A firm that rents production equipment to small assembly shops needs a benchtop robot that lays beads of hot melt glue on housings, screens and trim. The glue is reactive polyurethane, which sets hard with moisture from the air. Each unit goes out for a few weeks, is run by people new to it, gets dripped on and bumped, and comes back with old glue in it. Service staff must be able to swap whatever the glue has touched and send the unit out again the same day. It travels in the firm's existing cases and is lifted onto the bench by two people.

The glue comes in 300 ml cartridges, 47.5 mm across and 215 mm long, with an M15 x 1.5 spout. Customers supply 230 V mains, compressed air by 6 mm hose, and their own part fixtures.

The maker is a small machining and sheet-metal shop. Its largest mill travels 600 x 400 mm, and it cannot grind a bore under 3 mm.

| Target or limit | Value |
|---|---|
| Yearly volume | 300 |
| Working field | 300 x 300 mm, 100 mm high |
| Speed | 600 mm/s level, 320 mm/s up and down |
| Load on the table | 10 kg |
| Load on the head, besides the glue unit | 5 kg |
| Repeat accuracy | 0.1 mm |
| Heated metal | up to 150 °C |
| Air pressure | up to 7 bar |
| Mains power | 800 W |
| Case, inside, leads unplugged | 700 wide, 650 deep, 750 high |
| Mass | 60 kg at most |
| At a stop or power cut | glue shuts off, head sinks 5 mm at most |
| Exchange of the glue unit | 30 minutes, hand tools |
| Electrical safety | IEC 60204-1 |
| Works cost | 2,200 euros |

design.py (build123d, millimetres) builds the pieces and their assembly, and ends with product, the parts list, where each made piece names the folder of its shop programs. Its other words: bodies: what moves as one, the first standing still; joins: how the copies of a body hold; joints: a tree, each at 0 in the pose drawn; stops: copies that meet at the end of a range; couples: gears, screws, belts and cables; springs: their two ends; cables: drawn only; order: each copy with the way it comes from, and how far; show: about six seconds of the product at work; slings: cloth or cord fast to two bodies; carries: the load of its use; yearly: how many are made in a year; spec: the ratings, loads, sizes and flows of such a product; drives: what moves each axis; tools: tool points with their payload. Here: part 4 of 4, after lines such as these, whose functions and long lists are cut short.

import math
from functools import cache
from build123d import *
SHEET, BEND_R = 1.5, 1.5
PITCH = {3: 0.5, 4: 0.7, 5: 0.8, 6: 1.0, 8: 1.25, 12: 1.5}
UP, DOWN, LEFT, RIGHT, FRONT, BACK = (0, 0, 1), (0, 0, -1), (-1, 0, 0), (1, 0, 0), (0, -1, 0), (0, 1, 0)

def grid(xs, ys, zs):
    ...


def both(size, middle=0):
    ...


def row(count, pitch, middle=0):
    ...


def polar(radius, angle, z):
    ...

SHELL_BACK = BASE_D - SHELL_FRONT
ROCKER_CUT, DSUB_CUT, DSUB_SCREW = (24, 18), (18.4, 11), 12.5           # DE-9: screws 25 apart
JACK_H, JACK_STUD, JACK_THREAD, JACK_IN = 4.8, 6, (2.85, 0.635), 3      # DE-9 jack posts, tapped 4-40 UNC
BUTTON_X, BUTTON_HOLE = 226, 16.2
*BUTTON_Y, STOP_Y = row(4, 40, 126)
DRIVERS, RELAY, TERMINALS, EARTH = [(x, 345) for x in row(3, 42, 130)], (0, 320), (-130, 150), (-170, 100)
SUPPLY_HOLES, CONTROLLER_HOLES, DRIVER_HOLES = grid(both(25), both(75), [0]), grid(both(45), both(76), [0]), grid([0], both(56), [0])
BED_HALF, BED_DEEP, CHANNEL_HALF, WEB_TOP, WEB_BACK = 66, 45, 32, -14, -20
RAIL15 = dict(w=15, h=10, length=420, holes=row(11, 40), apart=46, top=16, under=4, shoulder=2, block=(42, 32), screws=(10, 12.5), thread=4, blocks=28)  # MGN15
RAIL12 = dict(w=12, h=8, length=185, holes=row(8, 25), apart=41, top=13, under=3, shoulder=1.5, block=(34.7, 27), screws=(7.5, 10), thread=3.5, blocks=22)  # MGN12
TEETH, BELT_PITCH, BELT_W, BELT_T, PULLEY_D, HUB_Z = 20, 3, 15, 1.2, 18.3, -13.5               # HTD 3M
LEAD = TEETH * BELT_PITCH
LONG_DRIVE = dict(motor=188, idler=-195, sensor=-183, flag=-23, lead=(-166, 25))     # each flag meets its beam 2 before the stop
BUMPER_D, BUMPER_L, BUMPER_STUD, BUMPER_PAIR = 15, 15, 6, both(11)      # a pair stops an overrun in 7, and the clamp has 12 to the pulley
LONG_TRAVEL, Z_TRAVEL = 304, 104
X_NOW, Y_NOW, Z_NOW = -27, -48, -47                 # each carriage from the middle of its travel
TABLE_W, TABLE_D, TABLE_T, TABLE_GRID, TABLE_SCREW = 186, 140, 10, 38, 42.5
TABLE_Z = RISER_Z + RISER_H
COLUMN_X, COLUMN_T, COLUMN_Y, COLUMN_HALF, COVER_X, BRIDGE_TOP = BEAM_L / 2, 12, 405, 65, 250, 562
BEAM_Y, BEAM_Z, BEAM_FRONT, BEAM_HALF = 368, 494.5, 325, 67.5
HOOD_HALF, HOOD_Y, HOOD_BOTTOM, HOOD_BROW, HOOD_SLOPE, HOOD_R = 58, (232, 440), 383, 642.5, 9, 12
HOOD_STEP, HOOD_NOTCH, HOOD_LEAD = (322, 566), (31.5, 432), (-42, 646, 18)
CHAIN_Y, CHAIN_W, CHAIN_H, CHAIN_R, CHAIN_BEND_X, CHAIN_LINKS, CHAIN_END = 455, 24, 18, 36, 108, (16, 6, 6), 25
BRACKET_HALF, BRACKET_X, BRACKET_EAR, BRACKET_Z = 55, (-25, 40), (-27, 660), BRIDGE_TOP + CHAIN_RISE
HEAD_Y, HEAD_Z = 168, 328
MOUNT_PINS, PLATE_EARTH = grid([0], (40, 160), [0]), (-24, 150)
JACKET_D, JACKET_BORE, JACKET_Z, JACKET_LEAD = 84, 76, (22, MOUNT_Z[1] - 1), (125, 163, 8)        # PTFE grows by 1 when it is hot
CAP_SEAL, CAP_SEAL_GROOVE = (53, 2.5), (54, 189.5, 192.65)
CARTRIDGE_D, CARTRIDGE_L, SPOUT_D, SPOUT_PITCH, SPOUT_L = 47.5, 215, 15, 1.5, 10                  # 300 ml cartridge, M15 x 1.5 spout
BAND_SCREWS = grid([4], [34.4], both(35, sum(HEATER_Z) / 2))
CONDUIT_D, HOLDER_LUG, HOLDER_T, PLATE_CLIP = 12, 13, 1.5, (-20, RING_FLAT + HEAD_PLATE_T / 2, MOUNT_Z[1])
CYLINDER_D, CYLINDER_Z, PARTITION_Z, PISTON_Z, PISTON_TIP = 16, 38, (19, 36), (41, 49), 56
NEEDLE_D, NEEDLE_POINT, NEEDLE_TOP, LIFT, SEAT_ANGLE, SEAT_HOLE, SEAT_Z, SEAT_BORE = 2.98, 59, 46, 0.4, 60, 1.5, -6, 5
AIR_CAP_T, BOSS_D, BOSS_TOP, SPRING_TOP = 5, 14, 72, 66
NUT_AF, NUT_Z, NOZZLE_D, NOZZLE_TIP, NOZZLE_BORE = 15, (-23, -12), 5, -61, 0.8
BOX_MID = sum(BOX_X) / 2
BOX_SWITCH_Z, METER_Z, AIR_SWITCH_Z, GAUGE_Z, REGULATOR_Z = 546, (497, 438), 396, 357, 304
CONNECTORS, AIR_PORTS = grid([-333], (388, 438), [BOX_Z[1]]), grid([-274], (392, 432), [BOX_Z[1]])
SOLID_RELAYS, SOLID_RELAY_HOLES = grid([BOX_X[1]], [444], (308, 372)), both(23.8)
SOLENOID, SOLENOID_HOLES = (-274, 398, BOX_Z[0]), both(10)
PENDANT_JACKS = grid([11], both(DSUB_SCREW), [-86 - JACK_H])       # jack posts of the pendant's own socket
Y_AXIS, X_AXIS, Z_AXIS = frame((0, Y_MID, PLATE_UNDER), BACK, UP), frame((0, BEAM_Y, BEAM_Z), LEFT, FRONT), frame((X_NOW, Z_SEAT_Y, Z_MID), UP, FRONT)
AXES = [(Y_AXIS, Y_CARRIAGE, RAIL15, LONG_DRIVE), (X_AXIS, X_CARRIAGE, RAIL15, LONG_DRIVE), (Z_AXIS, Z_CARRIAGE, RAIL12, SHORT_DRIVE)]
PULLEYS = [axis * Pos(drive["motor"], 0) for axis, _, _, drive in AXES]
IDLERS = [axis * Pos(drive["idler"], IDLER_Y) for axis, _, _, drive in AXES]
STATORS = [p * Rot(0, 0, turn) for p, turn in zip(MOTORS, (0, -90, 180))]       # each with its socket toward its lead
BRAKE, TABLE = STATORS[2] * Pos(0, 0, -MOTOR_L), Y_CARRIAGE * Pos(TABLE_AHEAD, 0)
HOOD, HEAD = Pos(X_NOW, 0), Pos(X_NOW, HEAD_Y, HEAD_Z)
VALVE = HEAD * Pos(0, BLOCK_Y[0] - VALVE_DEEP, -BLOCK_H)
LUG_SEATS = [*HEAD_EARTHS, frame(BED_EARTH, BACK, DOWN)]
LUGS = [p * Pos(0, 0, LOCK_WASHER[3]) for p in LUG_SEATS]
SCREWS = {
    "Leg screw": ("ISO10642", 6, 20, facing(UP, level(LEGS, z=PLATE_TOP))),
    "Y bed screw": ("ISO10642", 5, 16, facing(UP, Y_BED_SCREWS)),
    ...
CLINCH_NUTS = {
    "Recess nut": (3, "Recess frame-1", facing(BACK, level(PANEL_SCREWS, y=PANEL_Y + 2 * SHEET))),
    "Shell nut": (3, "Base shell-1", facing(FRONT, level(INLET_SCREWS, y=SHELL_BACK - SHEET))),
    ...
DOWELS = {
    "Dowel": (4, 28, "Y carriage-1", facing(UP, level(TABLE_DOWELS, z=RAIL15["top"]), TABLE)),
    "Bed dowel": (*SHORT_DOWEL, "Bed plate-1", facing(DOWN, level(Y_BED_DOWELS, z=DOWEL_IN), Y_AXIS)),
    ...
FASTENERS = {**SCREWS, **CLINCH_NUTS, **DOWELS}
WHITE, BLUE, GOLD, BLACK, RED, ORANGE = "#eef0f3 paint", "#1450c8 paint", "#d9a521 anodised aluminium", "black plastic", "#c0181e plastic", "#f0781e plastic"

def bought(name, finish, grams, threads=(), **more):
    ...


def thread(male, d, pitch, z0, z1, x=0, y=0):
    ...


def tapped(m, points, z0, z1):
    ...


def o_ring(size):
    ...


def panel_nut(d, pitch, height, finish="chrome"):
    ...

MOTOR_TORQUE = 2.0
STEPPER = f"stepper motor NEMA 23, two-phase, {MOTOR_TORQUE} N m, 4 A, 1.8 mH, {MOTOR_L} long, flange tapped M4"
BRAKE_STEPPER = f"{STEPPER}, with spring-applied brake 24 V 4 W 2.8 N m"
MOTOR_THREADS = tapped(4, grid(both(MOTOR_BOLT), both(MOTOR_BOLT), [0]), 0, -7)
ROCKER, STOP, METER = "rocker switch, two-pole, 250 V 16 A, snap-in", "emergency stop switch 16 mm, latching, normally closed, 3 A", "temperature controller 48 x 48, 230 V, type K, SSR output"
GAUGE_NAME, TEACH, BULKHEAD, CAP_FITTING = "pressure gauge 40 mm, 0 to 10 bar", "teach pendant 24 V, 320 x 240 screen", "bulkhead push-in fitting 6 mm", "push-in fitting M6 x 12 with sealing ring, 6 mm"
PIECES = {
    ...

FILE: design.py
    "Pendant plug": bought("D-sub plug DE-9, moulded on the pendant's lead", ORANGE, 25, [thread(True, *JACK_THREAD, JACK_H, JACK_H - JACK_IN, x) for x in both(DSUB_SCREW)]),
    "Mains inlet": bought("IEC C14 inlet 250 V 6 A with fuse and filter", BLACK, 60), "Mains plug": bought("mains plug 250 V 10 A, earthed, moulded on its lead", BLACK, 45),
    "Mains connector": bought("IEC C13 connector 250 V 10 A, moulded on its lead with a strain relief", BLACK, 35),
    "Lead bush": bought("rubber grommet, 5.5 hole, 3 mm lead", "black rubber", 0.2, material="rubber"),
    **{f"{name} grommet": bought(kind, "black rubber", 0.6, material="rubber") for name, kind in (
        ("Hood", "rubber grommet, 18 hole"), ("Box", "rubber grommet, 12 hole"), ("Chain", "edge grommet strip, cut to length"), ("Deck", "edge grommet strip, cut to length"))},
    "Conduit holder": bought("conduit end holder, 12 mm, with fixing lug", "stainless steel", 4, material="stainless steel"),
    "Conduit fitting": bought("conduit fitting M12, for 12 mm conduit", "chrome", 14, [thread(True, 12, PITCH[12], 0, -6)], material="brass"),
    "Motor plug": bought("keyed plug, four poles, 10 A, crimped on its lead", "#f4f2ea plastic", 1.5, material="PA6"),
    "Brake plug": bought("keyed plug, two poles, 10 A, crimped on its lead", "#f4f2ea plastic", 0.8, material="PA6"),
    "Fan": bought("fan 60 x 25, 24 V 2 W", BLACK, 55), "Fan nut": {"bought": "ISO4032 M4"},
    "Power supply": bought("power supply 230 V to 24 V 350 W", "aluminium", 760, tapped(4, SUPPLY_HOLES, 0, 6)),
    "Motion controller": bought("three-axis dispensing motion controller 24 V 6 W", "#30343a paint", 380),
    "Stepper driver": bought("microstep driver 20 to 50 V, 5.6 A peak", "#202024 paint", 280),
    "Stop relay": bought("power relay, coil 24 V, two contacts 25 A", BLACK, 90), "Terminal block": bought("covered terminal block, six ways, 250 V 15 A", BLACK, 50),
    "Rail": bought("linear guide rail MGN15, 420 long", "steel", 445, material="hardened steel"),
    "Z rail": bought("linear guide rail MGN12, 185 long", "steel", 120, material="hardened steel"),
    "Rail block": bought("linear guide ball block MGN15C", "steel", 59, tapped(3, grid(*map(both, RAIL15["screws"]), [0]), RAIL15["top"], RAIL15["top"] - RAIL15["thread"]), material="hardened steel"),
    "Z rail block": bought("linear guide ball block MGN12C", "steel", 34, tapped(3, grid(*map(both, RAIL12["screws"]), [0]), RAIL12["top"], RAIL12["top"] - RAIL12["thread"]), material="hardened steel"),
    "Motor": bought(STEPPER, "#26262a paint", 1030, MOTOR_THREADS), "Motor shaft": bought(STEPPER, "steel", 20, material="steel"),
    "Z motor": bought(BRAKE_STEPPER, "#26262a paint", 1030, MOTOR_THREADS), "Z motor shaft": bought(BRAKE_STEPPER, "steel", 20, material="steel"), "Z brake": bought(BRAKE_STEPPER, "zinc steel", 350),
    "Pulley": bought("timing pulley HTD 3M, 20 teeth, 15 wide, bore 8", "aluminium", 13,
                     [{"male": False, "d": 3, "pitch": PITCH[3], "from": [8.5 * x, 8.5 * y, HUB_Z], "to": [4 * x, 4 * y, HUB_Z]} for x, y, _ in (RIGHT, BACK)], material="aluminium"),
    "Belt": bought("timing belt HTD 3M, 15 wide, steel cords, 840 long", "black rubber", 38, material="rubber"),
    "Z belt": bought("timing belt HTD 3M, 15 wide, steel cords, 495 long", "black rubber", 22, material="rubber"),
    "Home sensor": bought("slotted photo sensor 24 V, NPN", BLACK, 6),
    "Bumper": bought("rubber bumper 15 x 15 with M4 stud, 70 Shore A", "black rubber", 6, [thread(True, 4, PITCH[4], 0, -BUMPER_STUD)]),
    "Bearing spacer": bought("spacer ring 12 x 8.1 x 4", "steel", 2, material="steel"),
    "Stop sleeve": bought("buffer sleeve 14 x 20, polyurethane 90 Shore A bonded on a steel core 9 x 5.3", BLACK, 8.7),
    "Drag chain": bought("drag chain 18 x 24, radius 36, 28 links with end brackets", BLACK, 110, material="PA6"),
    "Band heater": bought("mica band heater 58 x 110, 230 V 250 W", "stainless steel", 180,
                          [{"male": False, "d": 3, "pitch": PITCH[3], "from": [-0.75, y, z], "to": [-4, y, z]} for _, y, z in BAND_SCREWS]),
    "Insulation": bought("glass fibre felt sleeve", "#e8e0c8 plastic", 25, material="felt"),
    "Cartridge": bought("cartridge of 300 ml PUR hot melt", "aluminium", 370, [thread(True, SPOUT_D, SPOUT_PITCH, 0, -SPOUT_L)]),
    "Thermocouple": bought("thermocouple type K, M4 screw-in", "stainless steel", 2, [thread(True, 4, PITCH[4], 0, -4)]),
    "Thermal cut-out": bought("thermal cut-out 180 C, 250 V 10 A, M4 stud, potted, with insulated leads", "brass", 2.5, [thread(True, 4, PITCH[4], 0, -4)]),
    "Valve heater": bought("cartridge heater 6 x 30, 230 V 100 W", "stainless steel", 6),
    "Cap fitting": bought(CAP_FITTING, "brass", 5, [thread(True, 6, PITCH[6], 0, -12)]), "Cap nut": {"bought": "ISO4032 M6"}, "Cap collar": bought(CAP_FITTING, "#3a48d8 plastic", 1),
    "Valve fitting": bought("push-in fitting M5, 6 mm, all metal, FKM seal", "chrome", 6, [thread(True, 5, PITCH[5], 0, -5)]),
    "Bulkhead fitting": bought(BULKHEAD, "brass", 22, [thread(True, 14, 1, 0, -18)]), "Bulkhead collar": bought(BULKHEAD, "#3a48d8 plastic", 1),
    "Outlet seal": o_ring("12x2"), "Glue port seal": o_ring("5x1.5"), "Air port seal": o_ring("3x1.5"), "Piston seal": o_ring("13x1.5"), "Stem seal": o_ring("2.8x1.5"),
    "Cap seal": o_ring("{}x{}".format(*CAP_SEAL)), "Seat seal": o_ring("9x1.5"), "Glue side seal": o_ring("8x1.5"), "Air side seal": o_ring("7x1.5"),
    "Back-up washer": bought("wide washer ISO 7093 M3, stainless", "stainless steel", 0.35, material="stainless steel"), "Needle nut": {"bought": "ISO4035 M3"},
    "Temperature controller": bought(METER, "#17171c plastic", 150), "Controller keypad": bought(METER, "#6a6a74 plastic", 2), "Controller clip": bought("panel clip for a 48 x 48 controller", BLACK, 6),
    "Gauge": bought(GAUGE_NAME, "chrome", 50, [thread(True, 10, 1, 0, -16)]), "Gauge dial": bought(GAUGE_NAME, "#dfe4f4 paint", 2), "Gauge hand": bought(GAUGE_NAME, BLACK, 0.1),
    "Regulator": bought("air regulator, relieving, 0.5 to 7 bar, panel mount", BLACK, 180, [thread(True, 30, 1.5, 8, -SHEET)]),
    "Regulator nut": bought("regulator panel ring M30x1.5", RED, 4, [thread(False, 30, 1.5, 0, 6)]),
    "Fuse holder": bought("panel fuse holder with a 5 x 20 fuse, 250 V T3.15 A", BLACK, 8, [thread(True, 12, 1, 0, -10)]), "Fuse nut": panel_nut(12, 1, 3),
    "Heater connector": bought("round connector GX16 with its plug, 250 V 5 A", "chrome", 25, [thread(True, 16, 1, 0, -9)]),
    "Solid-state relay": bought("solid-state relay 250 V 10 A, input 3 to 32 V", BLACK, 100),
    "Solenoid valve": bought("three-port solenoid valve 24 V 3 W, 8 bar", "aluminium", 130, tapped(3, grid([0], SOLENOID_HOLES, [0]), 0, 8)),
    "Pendant": bought(TEACH, "#23261f plastic", 220), "Pendant back": bought(TEACH, "#e2702a plastic", 130, [thread(False, *JACK_THREAD, z, z + JACK_IN + 1, x, y) for x, y, z in PENDANT_JACKS]),
    **{name: {"bought": f"{standard} M{d}x{length}", **({"finish": "blackened steel"} if name in ("Strip screw", "Deck screw", "Valve screw", "Table screw") else {})}
       for name, (standard, d, length, _) in SCREWS.items()},
    **{name: {"bought": f"CLINCH M{m}"} for name, (m, _, _) in CLINCH_NUTS.items()},
    **{name: {"bought": f"ISO2338 {d}x{length}", **({"finish": "blackened steel"} if name == "Dowel" else {})} for name, (d, length, _, _) in DOWELS.items()},
}


def numbered(name, *numbers):
    return [f"{name}-{k}" for k in numbers]


def one(*names):
    return [f"{name}-1" for name in names]


def several(name, count, skip=0):
    return numbered(name, *range(skip + 1, skip + count + 1))


def every(*names):
    return [copy for name in names for copy in several(name, len(FASTENERS[name][-1]))]


def share(name, k, of=3):
    """The screws of that name in the k-th axis."""
    count = len(SCREWS[name][3]) // of
    return several(name, count, k * count)


def blocks(k):
    return several("Rail block", 4, 4 * k) if k < 2 else several("Z rail block", 4)


def on_carriage(k):
    return [*blocks(k), *(f"{name}-{k + 1}" for name in ("Belt clamp", "Clamp plate", "Flag")),
            *(copy for name in ("Block screw", "Clamp screw", "Carriage screw", "Flag screw") for copy in share(name, k))]


def motor(k):
    return [f"Motor-{k + 1}", f"Motor shaft-{k + 1}"] if k < 2 else one("Z motor", "Z motor shaft")


def direction(place, way=UP):
    return [round(v, 6) for v in (place * Pos(*way)).position - place.position]


NAMES, CARRIERS, RIDERS, BELTS = ("y", "x", "z"), ("frame", "frame", "carriage"), ("table", "carriage", "head"), ("Belt-1", "Belt-2", "Z belt-1")
RANGES = [[-travel / 2 - now, travel / 2 - now] for travel, now in ((LONG_TRAVEL, Y_NOW), (LONG_TRAVEL, X_NOW), (Z_TRAVEL, Z_NOW))]

BODIES = {
    "frame": [],
    "table": [*on_carriage(0), *one("Y carriage", "Table"), *several("Riser", 2), *every("Dowel", "Table screw")],
    "carriage": [*on_carriage(1), *one("X carriage", "Z plate", "Z motor", "Z brake", "Brake plug", "Z belt", "Hood", "Hood grommet", "Chain bracket"), *several("Bridge", 2), *several("Hood side", 2),
                 *several("Z rail", 2), *several("Stop sleeve", 4), *several("Motor washer", 4, 8), *several("Inner ring", 2, 4),
                 *(f"{name}-3" for name in ("Idler pin", "Bearing spacer", "E-clip", "Pin washer", "Pin screw", "Home sensor", "Lead bush", "Motor plug")), *share("Motor screw", 2), *share("Sensor screw", 2),
                 *every("Z rail screw", "Stop screw", "Bridge screw", "Bridge dowel", "Hood screw", "Bracket foot screw", "Bracket screw", "Hood nut", "Bracket nut"), *several("Chain screw", 2, 2)],
    "head": [*on_carriage(2), *one("Z slide", "Neck", "Front plate", "Head plate", "Lower ring", "Upper ring", "Jacket", "Cap", "Liner", "Outlet adaptor", "Band heater", "Insulation",
                                   "Cartridge", "Barrel gasket", "Cap seal", "Cap fitting", "Cap collar", "Cap nut", "Valve block", "Valve heater", "Valve fitting", "Outlet seal", "Glue port seal", "Air port seal", "Valve body",
                                   "Air cap", "Seat plate", "Valve seat", "Partition", "Nozzle", "Nozzle nut", "Valve spring", "Lock nut",
                                   "Seat seal", "Glue side seal", "Air side seal", "Back-up washer", "Insulating disc", "Sensing collar", "Terminal cover", "Conduit holder", "Conduit fitting"),
             *(copy for name in ("Thermocouple", "Thermal cut-out", "Stem seal") for copy in several(name, 2)), *several("Earth lug", 3), *several("Earth washer", 3, 3), *several("Earth screw", 3),
             *every("Neck screw", "Head screw", "Ring screw", "Valve block screw", "Adaptor screw", "Upper ring screw", "Band screw", "Heater screw", "Conduit screw", "Valve screw", "Air cap screw",
                    "Seat plate screw", "Lift screw", "Disc screw", "Liner screw", "Collar screw", "Terminal cover screw", "Neck dowel", "Head dowel")],
    "needle": one("Needle", "Needle nut", "Piston", "Piston seal"),
    **{f"{name} rotor": [motor(k)[1], f"Pulley-{k + 1}", *share("Pulley screw", k)] for k, name in enumerate(NAMES)},
    **{f"{name} idler": [f"Idler-{k + 1}", *several("Outer ring", 2, 2 * k)] for k, name in enumerate(NAMES)},
}
JOINTS = [
    *({"name": name, "type": "slide", "on": CARRIERS[k], "moves": RIDERS[k], "at": list(AXES[k][1].position), "axis": way, "range": RANGES[k]}
      for k, (name, way) in enumerate(zip(NAMES, (BACK, RIGHT, UP)))),
    *({"name": f"{name} {wheel}", "type": "hinge", "on": CARRIERS[k], "moves": f"{name} {wheel}", "at": list(places[k].position), "axis": direction(places[k])}
      for k, name in enumerate(NAMES) for wheel, places in (("rotor", PULLEYS), ("idler", IDLERS))),
    {"name": "needle", "type": "slide", "on": "head", "moves": "needle", "at": list(VALVE.position), "axis": UP, "range": [0, LIFT]},
]
COUPLES = [couple for k, (name, sign) in enumerate(zip(NAMES, (-1, 1, -1))) for couple in (
    {"follows": f"{name} rotor", "drive": name, "ratio": sign * 360 / LEAD, "between": [f"Pulley-{k + 1}", f"Belt clamp-{k + 1}"], "belt": BELTS[k]},
    {"follows": f"{name} idler", "drive": f"{name} rotor", "between": [f"Idler-{k + 1}", f"Pulley-{k + 1}"], "belt": BELTS[k]})]
STOPS = [*({"joint": name, "at": at, "between": [rider, bumper]}
           for name, rider, travel, bumpers in zip(NAMES, one("Y carriage", "X carriage", "Z slide"), RANGES, (numbered("Bumper", 1, 3), numbered("Bumper", 5, 7), numbered("Stop sleeve", 1, 3)))
           for at, bumper in zip(travel, bumpers)),
         {"joint": "needle", "at": 0, "between": one("Needle", "Valve seat")}, {"joint": "needle", "at": LIFT, "between": one("Piston", "Lift screw")}]
JOINS = [
    *([nut, sheet, "press"] for name, (_, sheet, _) in CLINCH_NUTS.items() for nut in every(name)),
    *([standoff, "Tray-1", "press"] for standoff in several("Standoff", 4)), ["Earth stud-1", "Tray-1", "press"], ["Earth stud-2", "Side box-1", "press"],
    ["Earth stud-3", "Base shell-1", "press"], *([stud, "Side box-1", "press"] for stud in several("Relay stud", 6)),
    *([f"Outer ring-{k + 1}", f"Idler-{k // 2 + 1}", "press"] for k in range(6)), *([dowel, host, "press"] for name, (_, _, host, _) in DOWELS.items() for dowel in every(name)),
    *([side, "Hood-1", "weld"] for side in several("Hood side", 2)),        # TIG, stitched inside and dressed
    ["Recess frame-1", "Base shell-1", "weld"],         # spot welds through its flanges
    # grommets and bushes are pushed in by hand and held by their rubber lips
    *([f"{name} grommet-1", f"{wall}-1", "press"] for name, wall in (("Hood", "Chain bracket"), ("Box", "Side box"), ("Chain", "Back cover"), ("Deck", "Deck"))),
    *([f"Lead bush-{k}", bed_name, "press"] for k, bed_name in enumerate(one("Y bed", "Beam", "Z plate"), 1)),
    ["Gauge dial-1", "Gauge-1", "press"], ["Gauge hand-1", "Gauge dial-1", "press"],        # one bought unit, whose hand turns
    ["Rocker frame-1", "Front panel-1", "snap"], ["Rocker frame-2", "Side box-1", "snap"], ["Band heater-1", "Liner-1", "clamp"],
    *([f"Controller clip-{k}", f"Temperature controller-{k}", "clamp"] for k in (1, 2)),    # the clip ratchets along the case until it pinches the panel
    ["Insulation-1", "Band heater-1", "tie"],       # with glass cord that is not drawn
    # plugs pull out by hand: the C13 is held by its contact springs, the DE-9s by their jack screws, those of the motors by their friction locks
    *([f"Motor plug-{k + 1}", motor(k)[0], "press"] for k in range(3)), ["Brake plug-1", "Z brake-1", "press"],
    ["Mains connector-1", "Mains inlet-1", "press"], ["Pendant plug-1", "Pendant socket-1", "press"], ["Pendant plug-2", "Pendant back-1", "press"],
    *(["Pendant back-1", hook, "rests"] for hook in several("Pendant holder", 2)), *([plug, "Deck-1", "rests"] for plug in several("Mains plug", 2)),
]


# ---------------------------------------------------------------- order of assembly
def put(names, way, travel=60):
    return {"put": [names] if isinstance(names, str) else names, "from": way, "travel": travel}


def lead_in(names, *path):
    return {"put": [names] if isinstance(names, str) else names, "path": list(path)}


def first(*names):
    return {"put": list(names)}


def group(name, steps, way, travel):
    return [{"group": name, "steps": steps}, put(f"@{name}", way, travel)]


def drive_in(*names, travel=None):
    """Screws, clinch nuts and dowels, each along its own axis; a name without a number means all of its kind."""
    steps = {}
    for copy in (copy for name in names for copy in (every(name) if name in FASTENERS else [name])):
        name, _, number = copy.rpartition("-")
        steps.setdefault((name, *direction(FASTENERS[name][-1][int(number) - 1])), []).append(copy)
    return [put(copies, way, travel or (SCREWS[name][2] + 8 if name in SCREWS else 12 if name in DOWELS else 8)) for (name, *way), copies in steps.items()]


def axis_steps(k, bed_name):
    """Rails, blocks, motor, sensor, clamp, idler and belt on one bed."""
    n, axis = k + 1, AXES[k][0]
    out, back, along, across = (direction(axis, way) for way in (UP, DOWN, RIGHT, BACK))
    rails, rail_screws = (several("Rail", 2, 2 * k), share("Rail screw", k, 2)) if k < 2 else (several("Z rail", 2), every("Z rail screw"))
    rings = [[f"Inner ring-{j}", f"Outer ring-{j}"] for j in (2 * k + 1, 2 * k + 2)]
    idler = [first(f"Idler-{n}"), put(rings[0], back, 25), put(f"Bearing spacer-{n}", out, 25), put(rings[1], out, 25),
             put(f"Idler pin-{n}", back, 35), put(f"E-clip-{n}", direction(axis, LEFT), 25)]
    drive = [first(*motor(k), *one("Z brake")[:k == 2]), put(f"Pulley-{n}", out, 30), *drive_in(*share("Pulley screw", k))]
    clamp = [first(f"Belt clamp-{n}"), put(f"Clamp plate-{n}", across, 10), *drive_in(*share("Clamp screw", k))]
    return [first(bed_name), put(rails, out, 20), *drive_in(*rail_screws), put(blocks(k)[:2], direction(axis, LEFT), 500), put(blocks(k)[2:], along, 500),
            *group(f"motor {n}", drive, back, 70), put(several("Motor washer", 4, 4 * k), out, 30), *drive_in(*share("Motor screw", k)),
            put(f"Motor plug-{n}", direction(STATORS[k], FRONT), 12), put(f"Lead bush-{n}", out, 15), put(f"Home sensor-{n}", out, 30), *drive_in(*share("Sensor screw", k)), *group(f"clamp {n}", clamp, out, 40),
            # the closed belt goes into its clamp on the bench and round the pulley; the idler is laid into its loop before the pin goes into its seat, with the motor slid in
            *group(f"idler {n}", idler, out, 40), {"put": [BELTS[k]], "in_place": "threaded"}, put(f"Pin washer-{n}", back, 30), *drive_in(f"Pin screw-{n}")]


def carriage_steps(k, plate, *pins):
    out, back = (direction(AXES[k][0], way) for way in (UP, DOWN))
    return [*group(f"carriage {k + 1}", [first(plate), *drive_in(*pins), put(f"Flag-{k + 1}", back, 20), *drive_in(*share("Flag screw", k))], out, 40),
            *drive_in(*share("Block screw", k), *share("Carriage screw", k))]


def earth_steps(k):
    """Toothed washer, lug and screw of the k-th screwed earth terminal."""
    way = direction(LUG_SEATS[k - 1])
    return [put(f"Earth washer-{k + 3}", way, 10), put(f"Earth lug-{k}", way, 10), *drive_in(f"Earth screw-{k}")]


def from_inside(name, way, travel):
    """Into the side box by its open side."""
    return lead_in(name, [v * travel for v in way], [-110, 0, 0])


SHELL_STEPS = [first("Base shell-1"), *drive_in("Shell nut", "Floor nut"), *group("recess", [first("Recess frame-1"), *drive_in("Recess nut")], UP, 130),
               put("Front panel-1", DOWN, 70), put("Pendant socket-1", BACK, 20), put(several("Jack post", 2), FRONT, 14), *drive_in("Panel screw"), put(one("Rocker frame", "Rocker"), FRONT, 50), put("Mains inlet-1", BACK, 60), *drive_in("Inlet screw"),
               put("Fan-1", UP, 110), *drive_in("Fan screw"), put(several("Fan nut", 4), FRONT, 10),
               put("Earth stud-3", BACK, 20), put("Earth washer-3", FRONT, 20), put("Earth nut-3", FRONT, 20)]
TRAY_STEPS = [first("Tray-1"), *drive_in("Tray nut"), put([*several("Standoff", 4), "Earth stud-1"], DOWN, 20), put("Earth washer-1", UP, 20), put("Earth nut-1", UP, 20),
              put([*one("Power supply", "Motion controller", "Stop relay", "Terminal block", "Interface board"), *several("Stepper driver", 3)], UP, 90),
              *drive_in("Supply screw", "Unit screw", "Board screw")]
VALVE_STEPS = [first("Valve body-1"),
               *group("partition", [first("Partition-1"), put("Glue side seal-1", DOWN, 15), put(["Air side seal-1", "Stem seal-2"], UP, 15), put("Stem seal-1", DOWN, 15)], DOWN, 45),
               *group("seat", [first("Valve seat-1"), put("Seat seal-1", UP, 25), put("Back-up washer-1", UP, 10)], DOWN, 30), put("Seat plate-1", DOWN, 30), *drive_in("Seat plate screw"),
               *group("needle", [first("Needle-1"), put("Needle nut-1", UP, 15), put("Piston-1", UP, 15), put("Piston seal-1", UP, 20)], UP, 70),
               put("Valve spring-1", UP, 20), put("Air cap-1", UP, 25), *drive_in("Air cap screw"), put("Lock nut-1", UP, 15), *drive_in("Lift screw"),
               *group("nozzle", [first("Nozzle nut-1"), put("Nozzle-1", UP, 55)], DOWN, 20)]
BARREL_STEPS = [first("Outlet adaptor-1"), put("Barrel gasket-1", UP, 30), put("Liner-1", UP, 30), *drive_in("Liner screw"), put("Band heater-1", UP, 200), *drive_in("Band screw"),
                put("Insulation-1", UP, 200), put("Sensing collar-1", UP, 80), *drive_in("Collar screw"), put(one("Thermocouple", "Thermal cut-out"), UP, 15), *earth_steps(1)]
HEAD_STEPS = [first("Valve block-1"), put("Valve fitting-1", LEFT, 15), put(["Valve heater-1", "Thermocouple-2", "Thermal cut-out-2"], BACK, 40), *drive_in("Heater screw"), *earth_steps(2),
              put("Outlet seal-1", UP, 20), put("Insulating disc-1", UP, 20), *drive_in("Valve block screw"), *group("barrel", BARREL_STEPS, UP, 30), *drive_in("Adaptor screw"),
              put("Lower ring-1", UP, 220), *drive_in("Disc screw"), put("Jacket-1", UP, 200), *group("head plate", [first("Head plate-1"), *earth_steps(3)], BACK, 20), *drive_in("Ring screw"),
              put("Upper ring-1", UP, 50), *drive_in("Upper ring screw"), put("Cap seal-1", UP, 30), put("Conduit holder-1", UP, 15), *drive_in("Conduit screw"),
              *group("terminal cover", [first("Terminal cover-1"), put("Conduit fitting-1", LEFT, 12)], BACK, 20), *drive_in("Terminal cover screw"),
              put(one("Glue port seal", "Air port seal"), FRONT, 40), *group("valve", VALVE_STEPS, FRONT, 50), *drive_in("Valve screw")]
PORTAL_STEPS = [*axis_steps(1, "Beam-1"),
                *group("left column", [first("Column-1"), *drive_in("Left beam dowel"), put(several("Bumper", 2, 4), RIGHT, 15)], LEFT, 30),
                *group("right column", [first("Column-2"), *drive_in("Right beam dowel"), put(several("Bumper", 2, 6), LEFT, 15)], RIGHT, 30), *drive_in("Beam screw")]
# The side box is wired, piped and tested on the bench, then hung by four screws that a straight driver reaches with the lid off.
BOX_STEPS = [first("Side box-1"), put("Earth stud-2", DOWN, 20), put(several("Relay stud", 4), RIGHT, 20), put(numbered("Relay stud", 5, 6), UP, 20),
             from_inside("Regulator-1", BACK, 36), put("Regulator nut-1", FRONT, 40), from_inside("Air switch-1", BACK, 16), put("Air switch nut-1", FRONT, 20),
             put([*several("Solid-state relay", 2), "Solenoid valve-1"], LEFT, 110), put(several("Relay nut", 4), LEFT, 110), *drive_in("Solenoid screw"),
             from_inside("Earth washer-2", UP, 15), from_inside("Earth nut-2", UP, 15), put("Gland-1", DOWN, 20), from_inside("Gland nut-1", UP, 12),
             put(several("Heater connector", 2), UP, 30), from_inside(numbered("Panel nut", 5, 6), DOWN, 20),
             *(put([f"Bulkhead fitting-{k}", f"Bulkhead collar-{k}"], UP, 30) for k in (1, 2)), from_inside(several("Bulkhead nut", 2), DOWN, 22),
             put(["Bulkhead fitting-3", "Bulkhead collar-3"], BACK, 30), lead_in("Bulkhead nut-3", [0, -18, 0], [0, 0, -30], [-110, 0, 0]),
             put("Fuse holder-1", BACK, 40), lead_in("Fuse nut-1", [0, -12, 0], [0, -18, -1], [0, 0, -30], [-110, 0, 0]),
             put(one("Gauge", "Gauge dial", "Gauge hand"), FRONT, 30), from_inside("Gauge nut-1", BACK, 20),
             put(["Rocker frame-2", "Rocker-2"], FRONT, 40),
             from_inside("Stop relay-2", DOWN, 20), from_inside(numbered("Relay nut", 5, 6), DOWN, 15),
             *(step for k in (1, 2) for step in (put([f"Temperature controller-{k}", f"Controller keypad-{k}"], FRONT, 110), from_inside(f"Controller clip-{k}", BACK, 102)))]
ORDER = [
    first("Bed plate-1"), *drive_in("Column dowel", "Bed dowel"), put(several("Leg", 4), DOWN, 20), *drive_in("Leg screw"),
    *group("y axis", axis_steps(0, "Y bed-1"), DOWN, 150), *drive_in("Y bed screw"),
    put("Deck-1", UP, 40), put("Deck grommet-1", UP, 10), *drive_in("Deck screw"), put("Button strip-1", UP, 20), put(several("Push button", 3), UP, 45), put(one("Stop switch", "Stop mushroom"), UP, 45),
    put(several("Panel nut", 4), DOWN, 130), *carriage_steps(0, "Y carriage-1", "Dowel"),
    *(step for k, way in ((1, BACK), (2, FRONT)) for step in group(f"end {k}", [first(f"End block-{k}"), put(several("Bumper", 2, 2 * k - 2), way, 15)], UP, 40)), *drive_in("End block screw"),
    put("Y strip-1", UP, 40), *drive_in("Strip screw"), put(several("Riser", 2), UP, 30), put("Table-1", UP, 30), *drive_in("Table screw"),
    *group("portal", PORTAL_STEPS, UP, 30), *drive_in("Column screw"), *carriage_steps(1, "X carriage-1", "Bridge dowel"),
    *group("left cover", [first("Column cover-1"), *drive_in("Left cover nut")], LEFT, 40), *group("right cover", [first("Column cover-2"), *drive_in("Right cover nut")], RIGHT, 40),
    *drive_in("Column cover screw"), put(several("Cover block", 2), FRONT, 20), *drive_in("Cover block screw"), put("Beam cover-1", FRONT, 30), *drive_in("Beam cover screw"),
    put(several("Bridge", 2), FRONT, 30),
    *group("z axis", [*axis_steps(2, "Z plate-1"), put("Brake plug-1", LEFT, 12), put(several("Stop sleeve", 4), FRONT, 25), *drive_in("Stop screw"), *carriage_steps(2, "Z slide-1")], FRONT, 130),
    *drive_in("Bridge screw"),
    *group("back cover", [first("Back cover-1"), *drive_in("Back cover nut"), put("Chain grommet-1", DOWN, 10)], BACK, 130), *drive_in("Back cover screw"),
    *group("bracket", [first("Chain bracket-1"), *drive_in("Bracket nut"), put("Hood grommet-1", BACK, 10)], BACK, 130), *drive_in("Bracket foot screw"),
    put("Drag chain-1", BACK, 50), *drive_in("Chain screw"),
    *group("neck", [first("Neck-1"), *drive_in("Neck dowel")], FRONT, 70), *group("front plate", [first("Front plate-1"), *drive_in("Head dowel")], FRONT, 20), *drive_in("Neck screw"),
    *group("hood", [first("Hood-1"), put("Hood side-1", LEFT, 20), put("Hood side-2", RIGHT, 20), *drive_in("Hood nut")], UP, 300), *drive_in("Hood screw", "Bracket screw"),
    *group("shell", SHELL_STEPS, DOWN, 130),
    *(step for k in range(1, 5) for step in group(f"foot {k}", [first(f"Foot-{k}"), put(f"Foot nut-{k}", UP, 35)], DOWN, 30)),
    *earth_steps(4), *group("tray", TRAY_STEPS, DOWN, 90), *drive_in("Tray screw"),
    *group("head", HEAD_STEPS, FRONT, 60), *drive_in("Head screw"), put("Cartridge-1", UP, 240),
    *group("cap", [first("Cap-1"), put(one("Cap fitting", "Cap collar"), UP, 20), put("Cap nut-1", DOWN, 50)], UP, 50),
    *group("box", BOX_STEPS, LEFT, 30), *drive_in("Box screw"), put("Box grommet-1", LEFT, 10), *group("lid", [first("Box lid-1"), *drive_in("Lid nut")], LEFT, 30), *drive_in("Lid screw"),
    put(several("Pendant holder", 2), RIGHT, 20), *drive_in("Holder screw"), put(one("Pendant", "Pendant back"), UP, 130), put("Pendant plug-2", DOWN, 15),
    put("Pendant plug-1", FRONT, 30), put("Mains connector-1", BACK, 30), put(several("Mains plug", 2), UP, 40),
]


# ---------------------------------------------------------------- leads and hoses
def at(place, *point):
    return [round(v, 2) for v in (place * Pos(*point)).position]


def cable(d, finish, **runs):
    """Through the points of each body in turn, smoothly."""
    points = [(body, Vector(p)) for body, run in runs.items() for p in run]
    ways = [b - a for (_, a), (_, b) in zip(points, points[1:])]
    return {"d": d, "finish": finish, "through": [[body, [round(v, 1) for v in p], [round(v, 3) for v in (a + b).normalized()]]
                                                  for (body, p), a, b in zip(points, [ways[0], *ways], [*ways, ways[-1]])]}


def wire(d, *points, finish="black rubber"):
    return cable(d, finish, frame=points)


def head_wire(d, finish, *points):
    return cable(d, finish, head=[at(HEAD, *p) for p in points])


def in_the_jacket(*places):
    """From the hole in the jacket round the liner, through (radius, angle, z)."""
    return [polar(*place) for place in ((34, *JACKET_LEAD[:2]), *places)]


def up_the_column(y):
    """From the base into the duct behind the left column's cover."""
    return [(-205, y, 78), (-232, y, 92), (-240, y, 120), (-240, y, 145), (-242.5, y, 200), (-242.5, y, 410)]


def into_the_beam(y, z):
    return [(-244, y, z - 30), (-242, y, z - 15), (-233, y, z - 4), (-219, y, z)]


def through_the_chain(y, z=0):
    """On the beam, then on the carriage as far as the inside of the hood."""
    low, high, x = BRIDGE_TOP + CHAIN_H / 2, BRACKET_Z + CHAIN_H / 2, X_NOW + HOOD_LEAD[0] + (CHAIN_Y - y) / 2
    bend = [(CHAIN_BEND_X + CHAIN_R * math.sin(a), y, low + CHAIN_R * (1 - math.cos(a))) for a in (math.pi / 4, math.pi / 2, 3 * math.pi / 4)]
    return ([(-193.5, y, 561), (-187, y, low - 2.5), (-177, y, low + 1.5), (-130, y, low), (40, y, low), (CHAIN_BEND_X, y, low), *bend[:2]],
            [bend[2], (CHAIN_BEND_X, y, high), (0, y, high), (-40, y, high), (x + 9, y - 2, HOOD_LEAD[1] + z), (x, HOOD_Y[1] + 2, HOOD_LEAD[1] + z), (x, HOOD_Y[1] - 6, HOOD_LEAD[1] + z)])


def to_the_z_unit(d, start, y_column, hole, y_chain, z, end):
    on_beam, on_hood = through_the_chain(y_chain, z)
    rising = [(-205, (hole[0] + y_chain) / 2, hole[1] + (BRIDGE_TOP - hole[1]) / 4)]
    return cable(d, "black rubber", frame=start + up_the_column(y_column) + into_the_beam(*hole) + rising + on_beam, carriage=on_hood + end)


def to_the_sensor(axis, *points):
    """A long axis's sensor lead: its sheath ends in the bush, and its three cores turn into the sensor's foot."""
    bush = axis * Pos(*LONG_DRIVE["lead"], WEB_TOP)
    turn = ((0, -3), (0, -1.5), (-1, 1), (-3.5, 2.2), (-6, 2.2))
    return [wire(3, *points, at(bush, 0, 0, WEB_BACK - WEB_TOP), at(bush, 0, 0, turn[0][1]), finish=GREY_WIRE),
            *(wire(1, *(at(bush, x, y, z) for x, z in turn), finish=colour) for y, colour in zip(row(3, 1), (RED_WIRE, GREY_WIRE, BLACK)))]


def coil(x, y, z, radii, start, turns, rise=0):
    """Loose turns of a lead on the deck."""
    steps = round(turns * 8)
    return [(x + radii[0] * math.cos(a), y + radii[1] * math.sin(a), z + rise * k / steps) for k in range(steps + 1) for a in [math.radians(start + 45 * k)]]


# Supply rails
#   230 V: inlet with 4 A fuse > base rocker > terminal block > power supply; earth goes to the shell's stud, and on to the bed plate's lug, the tray's stud and the front panel.
#   24 V 14.6 A, from the power supply: motion controller (0.3 A), fan (0.1 A), stop relay.
#   Stop relay: its coil is fed through the stop switch and its own second contact, which one pole of the RESET button bridges; once it has dropped, it stays off until RESET is pressed.
#   24 V behind the stop relay: three drivers (4 A a phase, 5.6 A peak; four cores of 0.75 mm2 to each motor's plug), the interface board (0.5 A) and the coil of the second relay, in the side box.
#   Interface board: inputs from three home sensors and the START, PURGE and RESET buttons, outputs to the Z brake (0.17 A) and the solenoid (0.13 A); a ribbon to the controller.
#   Its STOP input is lit by the rail behind the relay: when it goes dark the controller aborts and drops both outputs. After RESET it frees the brake once the drivers hold, and homes on START.
#   The brake doesn't wait for the controller: a supervisor on the board drops it as that rail sinks under 21 V, before the drivers give up, and a suppressor diode empties its coil.
#   230 V, side box: its own lead > 3.15 A fuse > rocker > two temperature controllers, and by both contacts of the second relay > two solid-state relays > cut-outs > band heater (1.1 A) and valve heater (0.4 A);
#   heater cores, earth and thermocouple pairs run in the two conduits; earth ends in lugs on the sensing collar, the valve block and the head plate. A lead of several cores is drawn as one
#   Air, 6 mm hose, PTFE to the head: rear inlet > regulator and gauge > air switch > front outlet > cap; rear inlet > solenoid > rear outlet > valve block.
#   The solenoid's branch leaves by a twin elbow on the regulator's inlet; the units' own elbows are not drawn
RED_WIRE, EARTH_WIRE, GREY_WIRE, HOSE = "#c0281e plastic", "#6aa82a plastic", "#8a8a90 plastic", "#3a78d8 plastic"
HEATPROOF, HOT_EARTH, HOT_PAIR, HOT_HOSE = "black silicone", "#6aa82a silicone", "#8a8a90 silicone", "clear PTFE"
BARREL_CONDUIT = dict(frame=[(-333, 388, 592), (-326, 386, 608), (-305, 380, 616), (-255, 360, 613), (-176, 315, 601)],
                      head=[(-116, 268, 579), (-82, 214, 556), (-78, 208, 522), (-103, 226, 495), (-141, 255, 496), (-174, 285, 533), (-161, 295, 574), (-127, 286, 594), (-98, 236, 585),
                            (-86, 198, 552), (-91, 196, 521), (-114, 212, 506), (-147, 240, 514), (-159, 258, 546), (-140, 258, 580), (-104, 220, 596), (-76, 213, 580), (-61, 212, 548),
                            (-59.1, 212.2, 520), (-59.1, 212.2, 504)])
VALVE_CONDUIT = dict(frame=[(-333, 438, 592), (-328, 442, 606), (-314, 452, 611), (-284, 478, 595), (-263, 490, 563),
                            (-272, 496, 522), (-308, 500, 492), (-322, 500, 452), (-300, 498, 416), (-256, 494, 402),       # slack behind the side box
                            (-217, 490, 381), (-196, 488, 349), (-210, 470, 302), (-210, 390, 286), (-199, 330, 284)],
                     head=[(-171, 300, 291), (-132, 262, 312), (-112, 232, 299), (-94, 210, 276), (-74, 200, 263), (-49, 200, 262)])
VALVE_CORES = (-4, 32, -66)         # where the sheath ends, inside the terminal cover


def tied_behind(points, gap=9):
    return [(x, y + gap, z) for x, y, z in points]


CABLES = [
    # base: mains
    wire(6, (-150, 485.5, 75), (-150, 455, 75), (-165, 380, 64), (-165, 200, 70), (-140, 90, 56), (-124, 60, 51), (-124, 43, 51)),
    wire(6, (-112, 43, 51), (-112, 62, 51), (-108, 105, 58), (-102, 135, 60), (-99.5, 150, 42)),
    wire(6, (-160.5, 150, 42), (-161, 160, 58), (-165, 188, 60), (-168, 205, 41)),
    wire(3, (-160, 485.5, 66), (-168, 474, 64), (-188, 484, 61), (-195, 510, 60), (-195, 519, 60), finish=EARTH_WIRE),
    wire(3, (-198, 519, 60), (-200, 490, 59), (-184, 380, 58), (-182, 180, 58), (-176, 115, 34), (-172, 104, 23), finish=EARTH_WIRE),
    wire(2.5, (-168, 96, 24), (-162, 80, 34), (-148, 45, 40), (-143, 21, 38), finish=EARTH_WIRE),
    wire(3, (-195, 519, 63), (-193, 502, 70), (-172, 462, 102), (-146, 410, 120), at(LUGS[3], 24, 0, 2), at(LUGS[3], 11, 0, 1.6), finish=EARTH_WIRE),
    # base: 24 V and signals
    wire(5, (-88, 205, 41), (-84, 200, 58), (-60, 240, 68), (-30, 300, 70), (-20, 314, 58), finish=RED_WIRE),
    wire(4, (-98, 205, 41), (-94, 195, 58), (-68, 180, 66), (-50, 175, 52), finish=RED_WIRE),
    *(wire(2, (x, 205, 41), (x + 8, 215, 60), (x + 68, 370, 66), (x + 168, 416, 64), (x + 226, 480, 60), (x + 236, 504, 52), finish=colour) for x, colour in ((-108, RED_WIRE), (-112, BLACK))),
    *(wire(4, (20, 310 + 6 * k, 58), (34, 304 + 6 * k, 68), (76, 276, 62 + 5 * k), (x + 10, 278, 86), (x + 12, 292, 107), (x + 12, 310, 98), finish=RED_WIRE)
      for k, (x, _) in enumerate(DRIVERS)),
    *(wire(4, (50, 200 + 10 * k, 52), (58, 208 + 10 * k, 66), (x - 8, 262, 84), (x - 12, 286, 106), (x - 12, 302, 98), finish=GREY_WIRE) for k, (x, _) in enumerate(DRIVERS)),
    wire(4, (-20, 326, 58), (-8, 300, 72), (70, 215, 60), (96, 186, 50), (99, 178, 41), finish=RED_WIRE),
    wire(4, (50, 150, 52), (58, 150, 62), (82, 150, 58), (92, 150, 39), finish=GREY_WIRE),
    wire(5, (50, 105, 52), (58, 92, 62), (100, 62, 54), (108, 44, 50), (108, 29, 50), finish=GREY_WIRE),
    *(wire(3, (177, 134 + 10 * k, 37), (182, 134 + 10 * k, 52), (214, (y + 150) / 2, 70), (BUTTON_X, y, 92), (BUTTON_X, y, 110.5), finish=GREY_WIRE) for k, y in enumerate(BUTTON_Y)),
    wire(4, (-20, 320, 58), (-10, 285, 76), (90, 240, 72), (205, 200, 70), (BUTTON_X, STOP_Y, 88), (BUTTON_X, STOP_Y, 106.5), finish=RED_WIRE),
    wire(3, (20, 330, 58), (28, 300, 80), (105, 226, 79), (205, 170, 76), (BUTTON_X, BUTTON_Y[2] + 4, 94), (BUTTON_X, BUTTON_Y[2] + 3, 110.5), finish=RED_WIRE),
    # Y and X axes
    wire(6, (100, 388, 98), (100, 402, 108), (92, 428, 92), (78, 454, 54), (58, 461, 40), (39.2, 461, 37.5)),
    *to_the_sensor(Y_AXIS, (120, 121, 37), (116, 112, 56), (70, 98, 70), (-10, 104, 72), (-25, 107, 92)),
    wire(6, (142, 388, 98), (138, 402, 112), (90, 410, 112), (70, 412, 76), (0, 414, 72), (-120, 416, 76), *up_the_column(420), (-243, 432, 480), *into_the_beam(445, 539)[1:],
         (-200, 445, 535), (-150, 448, 533), (-122, 454, 518), (-126, 459, 498), (-148.8, 459, BEAM_Z)),
    *to_the_sensor(X_AXIS, (132, 121, 37), (124, 116, 62), (60, 260, 78), (-90, 380, 80), *up_the_column(387), (-243, 392, 460), *into_the_beam(433, 546), (-150, 430, 546),
                   (120, 420, 520), (160, 405, 472)),
    # Z axis: motor, brake, sensor
    to_the_z_unit(6, [(184, 388, 98), (176, 395, 110), (156, 403, 114), (120, 404, 94), (72, 404, 78), (0, 405, 76), (-120, 408, 78)], 412, (445, 546), CHAIN_Y, 0,
                  [(-68, 418, 648), (-65, 398, 642), (-63.7, 391, 623)]),
    to_the_z_unit(3.5, [(132, 181, 41), (124, 190, 60), (50, 290, 80), (-90, 396, 78)], 404, (438, 537), CHAIN_Y + 5, 3, [(-71, 424, 642), (-64, 417, 630), (-62.5, 416, 619)]),
    to_the_z_unit(3, [(144, 121, 37), (134, 120, 66), (62, 270, 80), (-90, 388, 80)], 393, (439, 549), CHAIN_Y - 5, -3,
                  [(-72, 420, 636), (-76, 398, 620), (-70, 364, 592), (-50, 338, 583.5), (-41.5, 321, 583), (-41.5, 313, 583), (-46, 310, 578), (-52, 311, 564), (-52, 312.5, 536)]),
    # the solenoid's two cores into the side box
    *(wire(1.8, (144 + 4 * s, 181, 41), (132 + s, 196, 64), (50 + s, 300 + s, 80), (-90, 392 + s, 74), *up_the_column(398.5 + s)[:-1], (-243, 399 + s, 370), (-246, 403 + s, 392), (-251, 405 + s, 396),
           (-258, 405 + s, 394), (-266, 412 + s, 370), (-272, 416 + s, 340), (-274 + 4 * s, 412, 322), finish=colour) for s, colour in ((-1, RED_WIRE), (1, BLACK))),
    # side box
    wire(6, (-314, 400, 274), (-318, 402, 300), (-334, 408, 380), (-336, 410, 500), (-326, 420, 538), (-318, 440, 545)),
    wire(4, (-317, 440, 546), (-313, 434, 530), (-311, 421, 525.5), (-309, 374, 525.5), (-307, 362, 528), (-305, 353, 546), finish=RED_WIRE),
    # the heaters' relay: mains in, mains out to the solid-state relays, and its coil's lead from the base
    wire(4, (-293, 353, 546), (-294, 362, 529), (-296, 372, 525), (-297, 375, 530.5), finish=RED_WIRE),
    wire(4, (-303, 416, 530.5), (-303, 418, 524.5), (-303, 433, 522), (-302, 438, 480), (-300, 440, 425), (-292, 450, 402), (-277.5, 457, 393), finish=RED_WIRE),
    wire(4, (-277.5, 457, 393), (-285, 458, 384), (-285, 458, 338), (-277.5, 457, 329), finish=RED_WIRE),
    wire(2.5, (-20, 331, 58), (-28, 342, 72), (-90, 394, 78), (-203, 398.5, 82), (-229, 398.5, 95), (-236.5, 398.5, 120), (-236.5, 398.5, 145), (-237.5, 398.5, 200), (-237.5, 398.5, 365),
         (-239.5, 398.5, 380), (-244, 399.5, 391), (-247.5, 402.5, 397.5), (-251, 405, 399.3), (-257, 406, 400), (-258, 411, 420), (-257, 412, 500), (-268, 414, 524), (-288, 415, 525.5),
         (-294, 416, 530.5), finish=RED_WIRE),
    wire(3, (-312, 400, 274), (-312, 408, 290), (-313, 428, 286), (-314, 436, 269), finish=EARTH_WIRE),
    *(wire(1.5, (-317, 442, 269), (-330, 444, 290), (-342, y + 12, 400), (-342, y + 4, 530), (x - 3, y, 552), finish=EARTH_WIRE) for x, y, _ in CONNECTORS),
    *(wire(4, (-293, 353, 546), (-284, 362, 542), (-282, 374, 540), (-282, 430, 532), (-282, 442 + 6 * k, z + 20), (-282, 425, z + 10), finish=RED_WIRE) for k, z in enumerate(METER_Z)),
    *(wire(4, (-316, 425, z - 10), (-316, 436 + 8 * k, z - 22), (-302, 434 - 6 * k, relay[2] + 34), (-277.5, 431, relay[2] + 21), finish=RED_WIRE)
      for k, (z, relay) in enumerate(zip(METER_Z, SOLID_RELAYS[::-1]))),
    *(wire(5, (-277.5, 431, relay[2] - 21), (-308, 428, relay[2] - 14), (-332, y, relay[2] + 40), (-334, y, 520), (x, y, 552)) for (x, y, _), relay in zip(CONNECTORS, SOLID_RELAYS[::-1])),
    *(wire(3, (-316, 425, z + 12), (-322, 438, z + 22), (-329, y + 6, 535), (x + 3, y, 552), finish=GREY_WIRE) for (x, y, _), z in zip(CONNECTORS, METER_Z)),
    wire(6, (-286, 452, 545), (-282, 442, 536), (-264, 424, 505), (-260, 380, 400), (-262, 352, 322), (-279, 348, REGULATOR_Z), finish=HOSE),
    wire(6, (-319, 348, REGULATOR_Z), (-336, 350, 322), (-334, 347, 380), (BOX_MID - 10, 345, AIR_SWITCH_Z), finish=HOSE),
    wire(6, (BOX_MID, 357, AIR_SWITCH_Z), (-292, 372, 398), (-269, 374, 414), (-264, 386, 500), (-274, 392, 550), finish=HOSE),
    wire(4, (BOX_MID, 356, 324), (BOX_MID, 358, 344), (BOX_MID, 352, 355), (BOX_MID, 341, GAUGE_Z), finish=HOSE),
    wire(6, (-279, 360, REGULATOR_Z), (-265, 362, 298), (-266, 372, 284), (-274, 382, 279), finish=HOSE),
    wire(6, (-285, 404, 281), (-298, 416, 290), (-292, 444, 340), (-286, 446, 405), (-262, 446, 480), (-272, 436, 530), (-274, 432, 550), finish=HOSE),
    # conduit to the barrel, with two spare turns, and what comes out of it
    cable(CONDUIT_D, "black rubber", **BARREL_CONDUIT),
    head_wire(5, HEATPROOF, (-33, 42.5, 177), (-31, 41.5, 168), polar(43, *JACKET_LEAD[:2]), *in_the_jacket()),
    head_wire(1.5, HEATPROOF, *in_the_jacket((35, 106, 167.5), (34, 86, 167.5), (33.5, 77, 163))),
    head_wire(1.5, HEATPROOF, *in_the_jacket((33.5, 75, 163), (31.5, 88, 168), (31.5, 125, 168), (33, 170, 161), (35, 200, 153), (34, 205, 146), (30.5, 205, 142))[1:]),
    head_wire(1.5, HEATPROOF, *in_the_jacket((34, 158, 158), (35.5, 190, 153), (34.5, 195, 146), (30.5, 195, 142))),
    head_wire(2, HOT_PAIR, *in_the_jacket((33.5, 114, 166), (33.5, 104, 163))),
    head_wire(2, HOT_EARTH, *in_the_jacket((36.5, 104, 165), (36.5, 76, 165), (35, 45, 164), (35, 32, 159), (35.3, 40, 156))),
    head_wire(2, HOT_EARTH, (-35, 43, 177), (-39, 43, 163), (-40, 43, 153), (-35, 43, PLATE_EARTH[1])),
    # conduit to the valve, and what comes out of it
    cable(CONDUIT_D, "black rubber", **VALVE_CONDUIT),
    head_wire(5, HEATPROOF, (-47, 32, -65), (-32, 32, -66), (-16, 32, -66), VALVE_CORES),
    head_wire(1.5, HEATPROOF, VALVE_CORES, (4, 32, -61), (8, 24, -58)),
    head_wire(1.5, HEATPROOF, VALVE_CORES, (-1, 36, -58), (4, 36, -49), (6, 30, -46.5)),
    head_wire(1.5, HEATPROOF, (8, 30, -46.5), (10, 35, -51), (10, 31, -57), (9, 24, -58)),
    head_wire(2, HOT_PAIR, VALVE_CORES, (3, 36, -69), (7, 30, -69)),
    head_wire(2, HOT_EARTH, VALVE_CORES, (-3, 27, -64), (-5, 23, -58)),
    # air hoses, tied behind the conduits so that they share their slack
    cable(6, HOT_HOSE, frame=[(-274, 392, 580), (-271, 388, 599), *tied_behind(BARREL_CONDUIT["frame"][3:])],
          head=[*tied_behind(BARREL_CONDUIT["head"][:16]), (-70, 204, 590), (-42, 178, 588), (X_NOW, HEAD_Y, 569)]),
    cable(6, HOT_HOSE, frame=[(-274, 432, 580), (-275, 446, 600), (-273, 478, 598), *tied_behind(VALVE_CONDUIT["frame"][4:])],
          head=[*tied_behind(VALVE_CONDUIT["head"][:2]), (-104, 226, 312), (-84, 182, 292), (-72, 154, 283), (-57, 150, 282.5)]),
    # pendant lead
    cable(5, ORANGE, frame=[(261, 405, 319), (266, 400, 290), (278, 380, 248), (276, 330, 189), (262, 249, 172), (252, 200, 158), (244, 170, 150), (224, 159, 146), (192, 152, 144), (166, 166, 143),
                            (161, 204, 143), (178, 236, 143), (212, 238, 152), (238, 186, 166), (245, 121, 170), (234, 84, 160), (215, 80, 148), (192, 77, 143), (149, 83, 143), (122, 119, 143),
                            (117, 167, 143), (135, 220, 143), (177, 240, 149), (220, 214, 170), (236, 150, 176), (228, 80, 171), (212, 58, 160), (183, 11, 148), (159, -18, 126),
                            (134, -44, 92), (116, -50, 62), (108, -31, 50)]),
    # mains leads, coiled on the deck
    cable(6.5, "black rubber", frame=[(-314, 400, 274), (-314, 400, 244), (-300, 450, 205), (-268, 486, 184), (-206, 482, 214), (-164, 470, 225), (-150, 465, 189), (-181, 455, 157), (-210, 460, 172),
                                      (-200, 478, 222), (-160, 486, 212), (-140, 484, 170), (-148, 463, 153)]),
    cable(6.5, "black rubber", frame=[(-150, SHELL_BACK + 45, 79), (-150, 592, 86), (-142, 592, 124), (-130, 544, 158), (-116, 490, 150), *coil(-153, 385, 144, (55, 86), 45, 1.9, 16)[1:],
                                      (-120, 425, 172), (-196, 400, 168), (-198, 368, 154), (-179, 367, 152)]),
]

SHOW = [
    {"move": {"z": 12}, "seconds": 0.5}, {"move": {"x": -100, "y": 160}, "seconds": 0.8}, {"move": {"x": 150, "y": 60}, "seconds": 0.8},
    {"move": {"x": -51, "y": -86}, "seconds": 0.7}, {"move": {"z": -3}, "seconds": 1.0}, {"move": {"needle": LIFT}, "seconds": 0.1},
    {"move": {"x": 105}, "seconds": 0.8, "steady": True}, {"move": {"y": 24}, "seconds": 0.6, "steady": True}, {"move": {"x": -51}, "seconds": 0.8, "steady": True},
    {"move": {"y": -86}, "seconds": 0.6, "steady": True}, {"move": {"needle": 0}, "seconds": 0.1}, {"move": {"z": 10}, "seconds": 0.4}, {"move": {"x": 0, "y": 0, "z": 0}, "seconds": 0.7},
]

BELT_PULL = 1000 * MOTOR_TORQUE * math.tau / LEAD

product = {
    "name": "Benchtop hot melt dispensing robot", "yearly": 300, "pieces": PIECES, "bodies": BODIES, "joins": JOINS, "joints": JOINTS, "stops": STOPS, "couples": COUPLES,
    # holding torque over the pulley's pitch radius is the peak; on 24 V four fifths of it are there up to 320 mm/s (back-EMF 12 V), about half at 600; Z's 320 holds upward only, the controller limits the descent to 30
    "drives": [*({"joint": name, "by": motor(k), "rated": int(0.8 * BELT_PULL), "peak": int(BELT_PULL), "speed": speed, "brake": name == "z"}
                 for k, (name, speed) in enumerate(zip(NAMES, (600, 600, 320)))),
               # 5 and 7 bar under the piston, less the spring
               {"joint": "needle", "by": one("Valve body", "Piston"), "rated": 60, "peak": 95, "speed": 40}],
    "tools": [{"on": "Nozzle-1", "at": at(VALVE, 0, 0, NOZZLE_TIP), "payload_kg": 5}, {"on": "Table-1", "at": at(TABLE, 0, 0, TABLE_Z + TABLE_T), "payload_kg": 10}],
    "springs": [{"copy": "Valve spring-1", "from": ["needle", at(VALVE, 0, 0, PISTON_Z[1])], "to": ["head", at(VALVE, 0, 0, SPRING_TOP)]}],
    "slings": [["Drag chain-1", "frame", "carriage"]],
    "carries": [{"on": ["Table-1"], "newtons": 100}],
    "cables": CABLES, "order": ORDER, "show": SHOW,
    "spec": {"grams": 45000,
             "volts": 230, "watts": 800, "hot": {"Band heater-1": 150, "Valve heater-1": 150},
             "loads": [{"in": copy, "bar": 7} for copy in one("Liner", "Cap", "Valve body")],
             "flows": [{"of": "hot melt glue", "bar": 7, "in": at(HEAD, 0, 0, -5), "out": at(VALVE, 0, 0, NOZZLE_TIP + 1), "open": {"needle": LIFT}, "shut": {"needle": 0}}]},
}
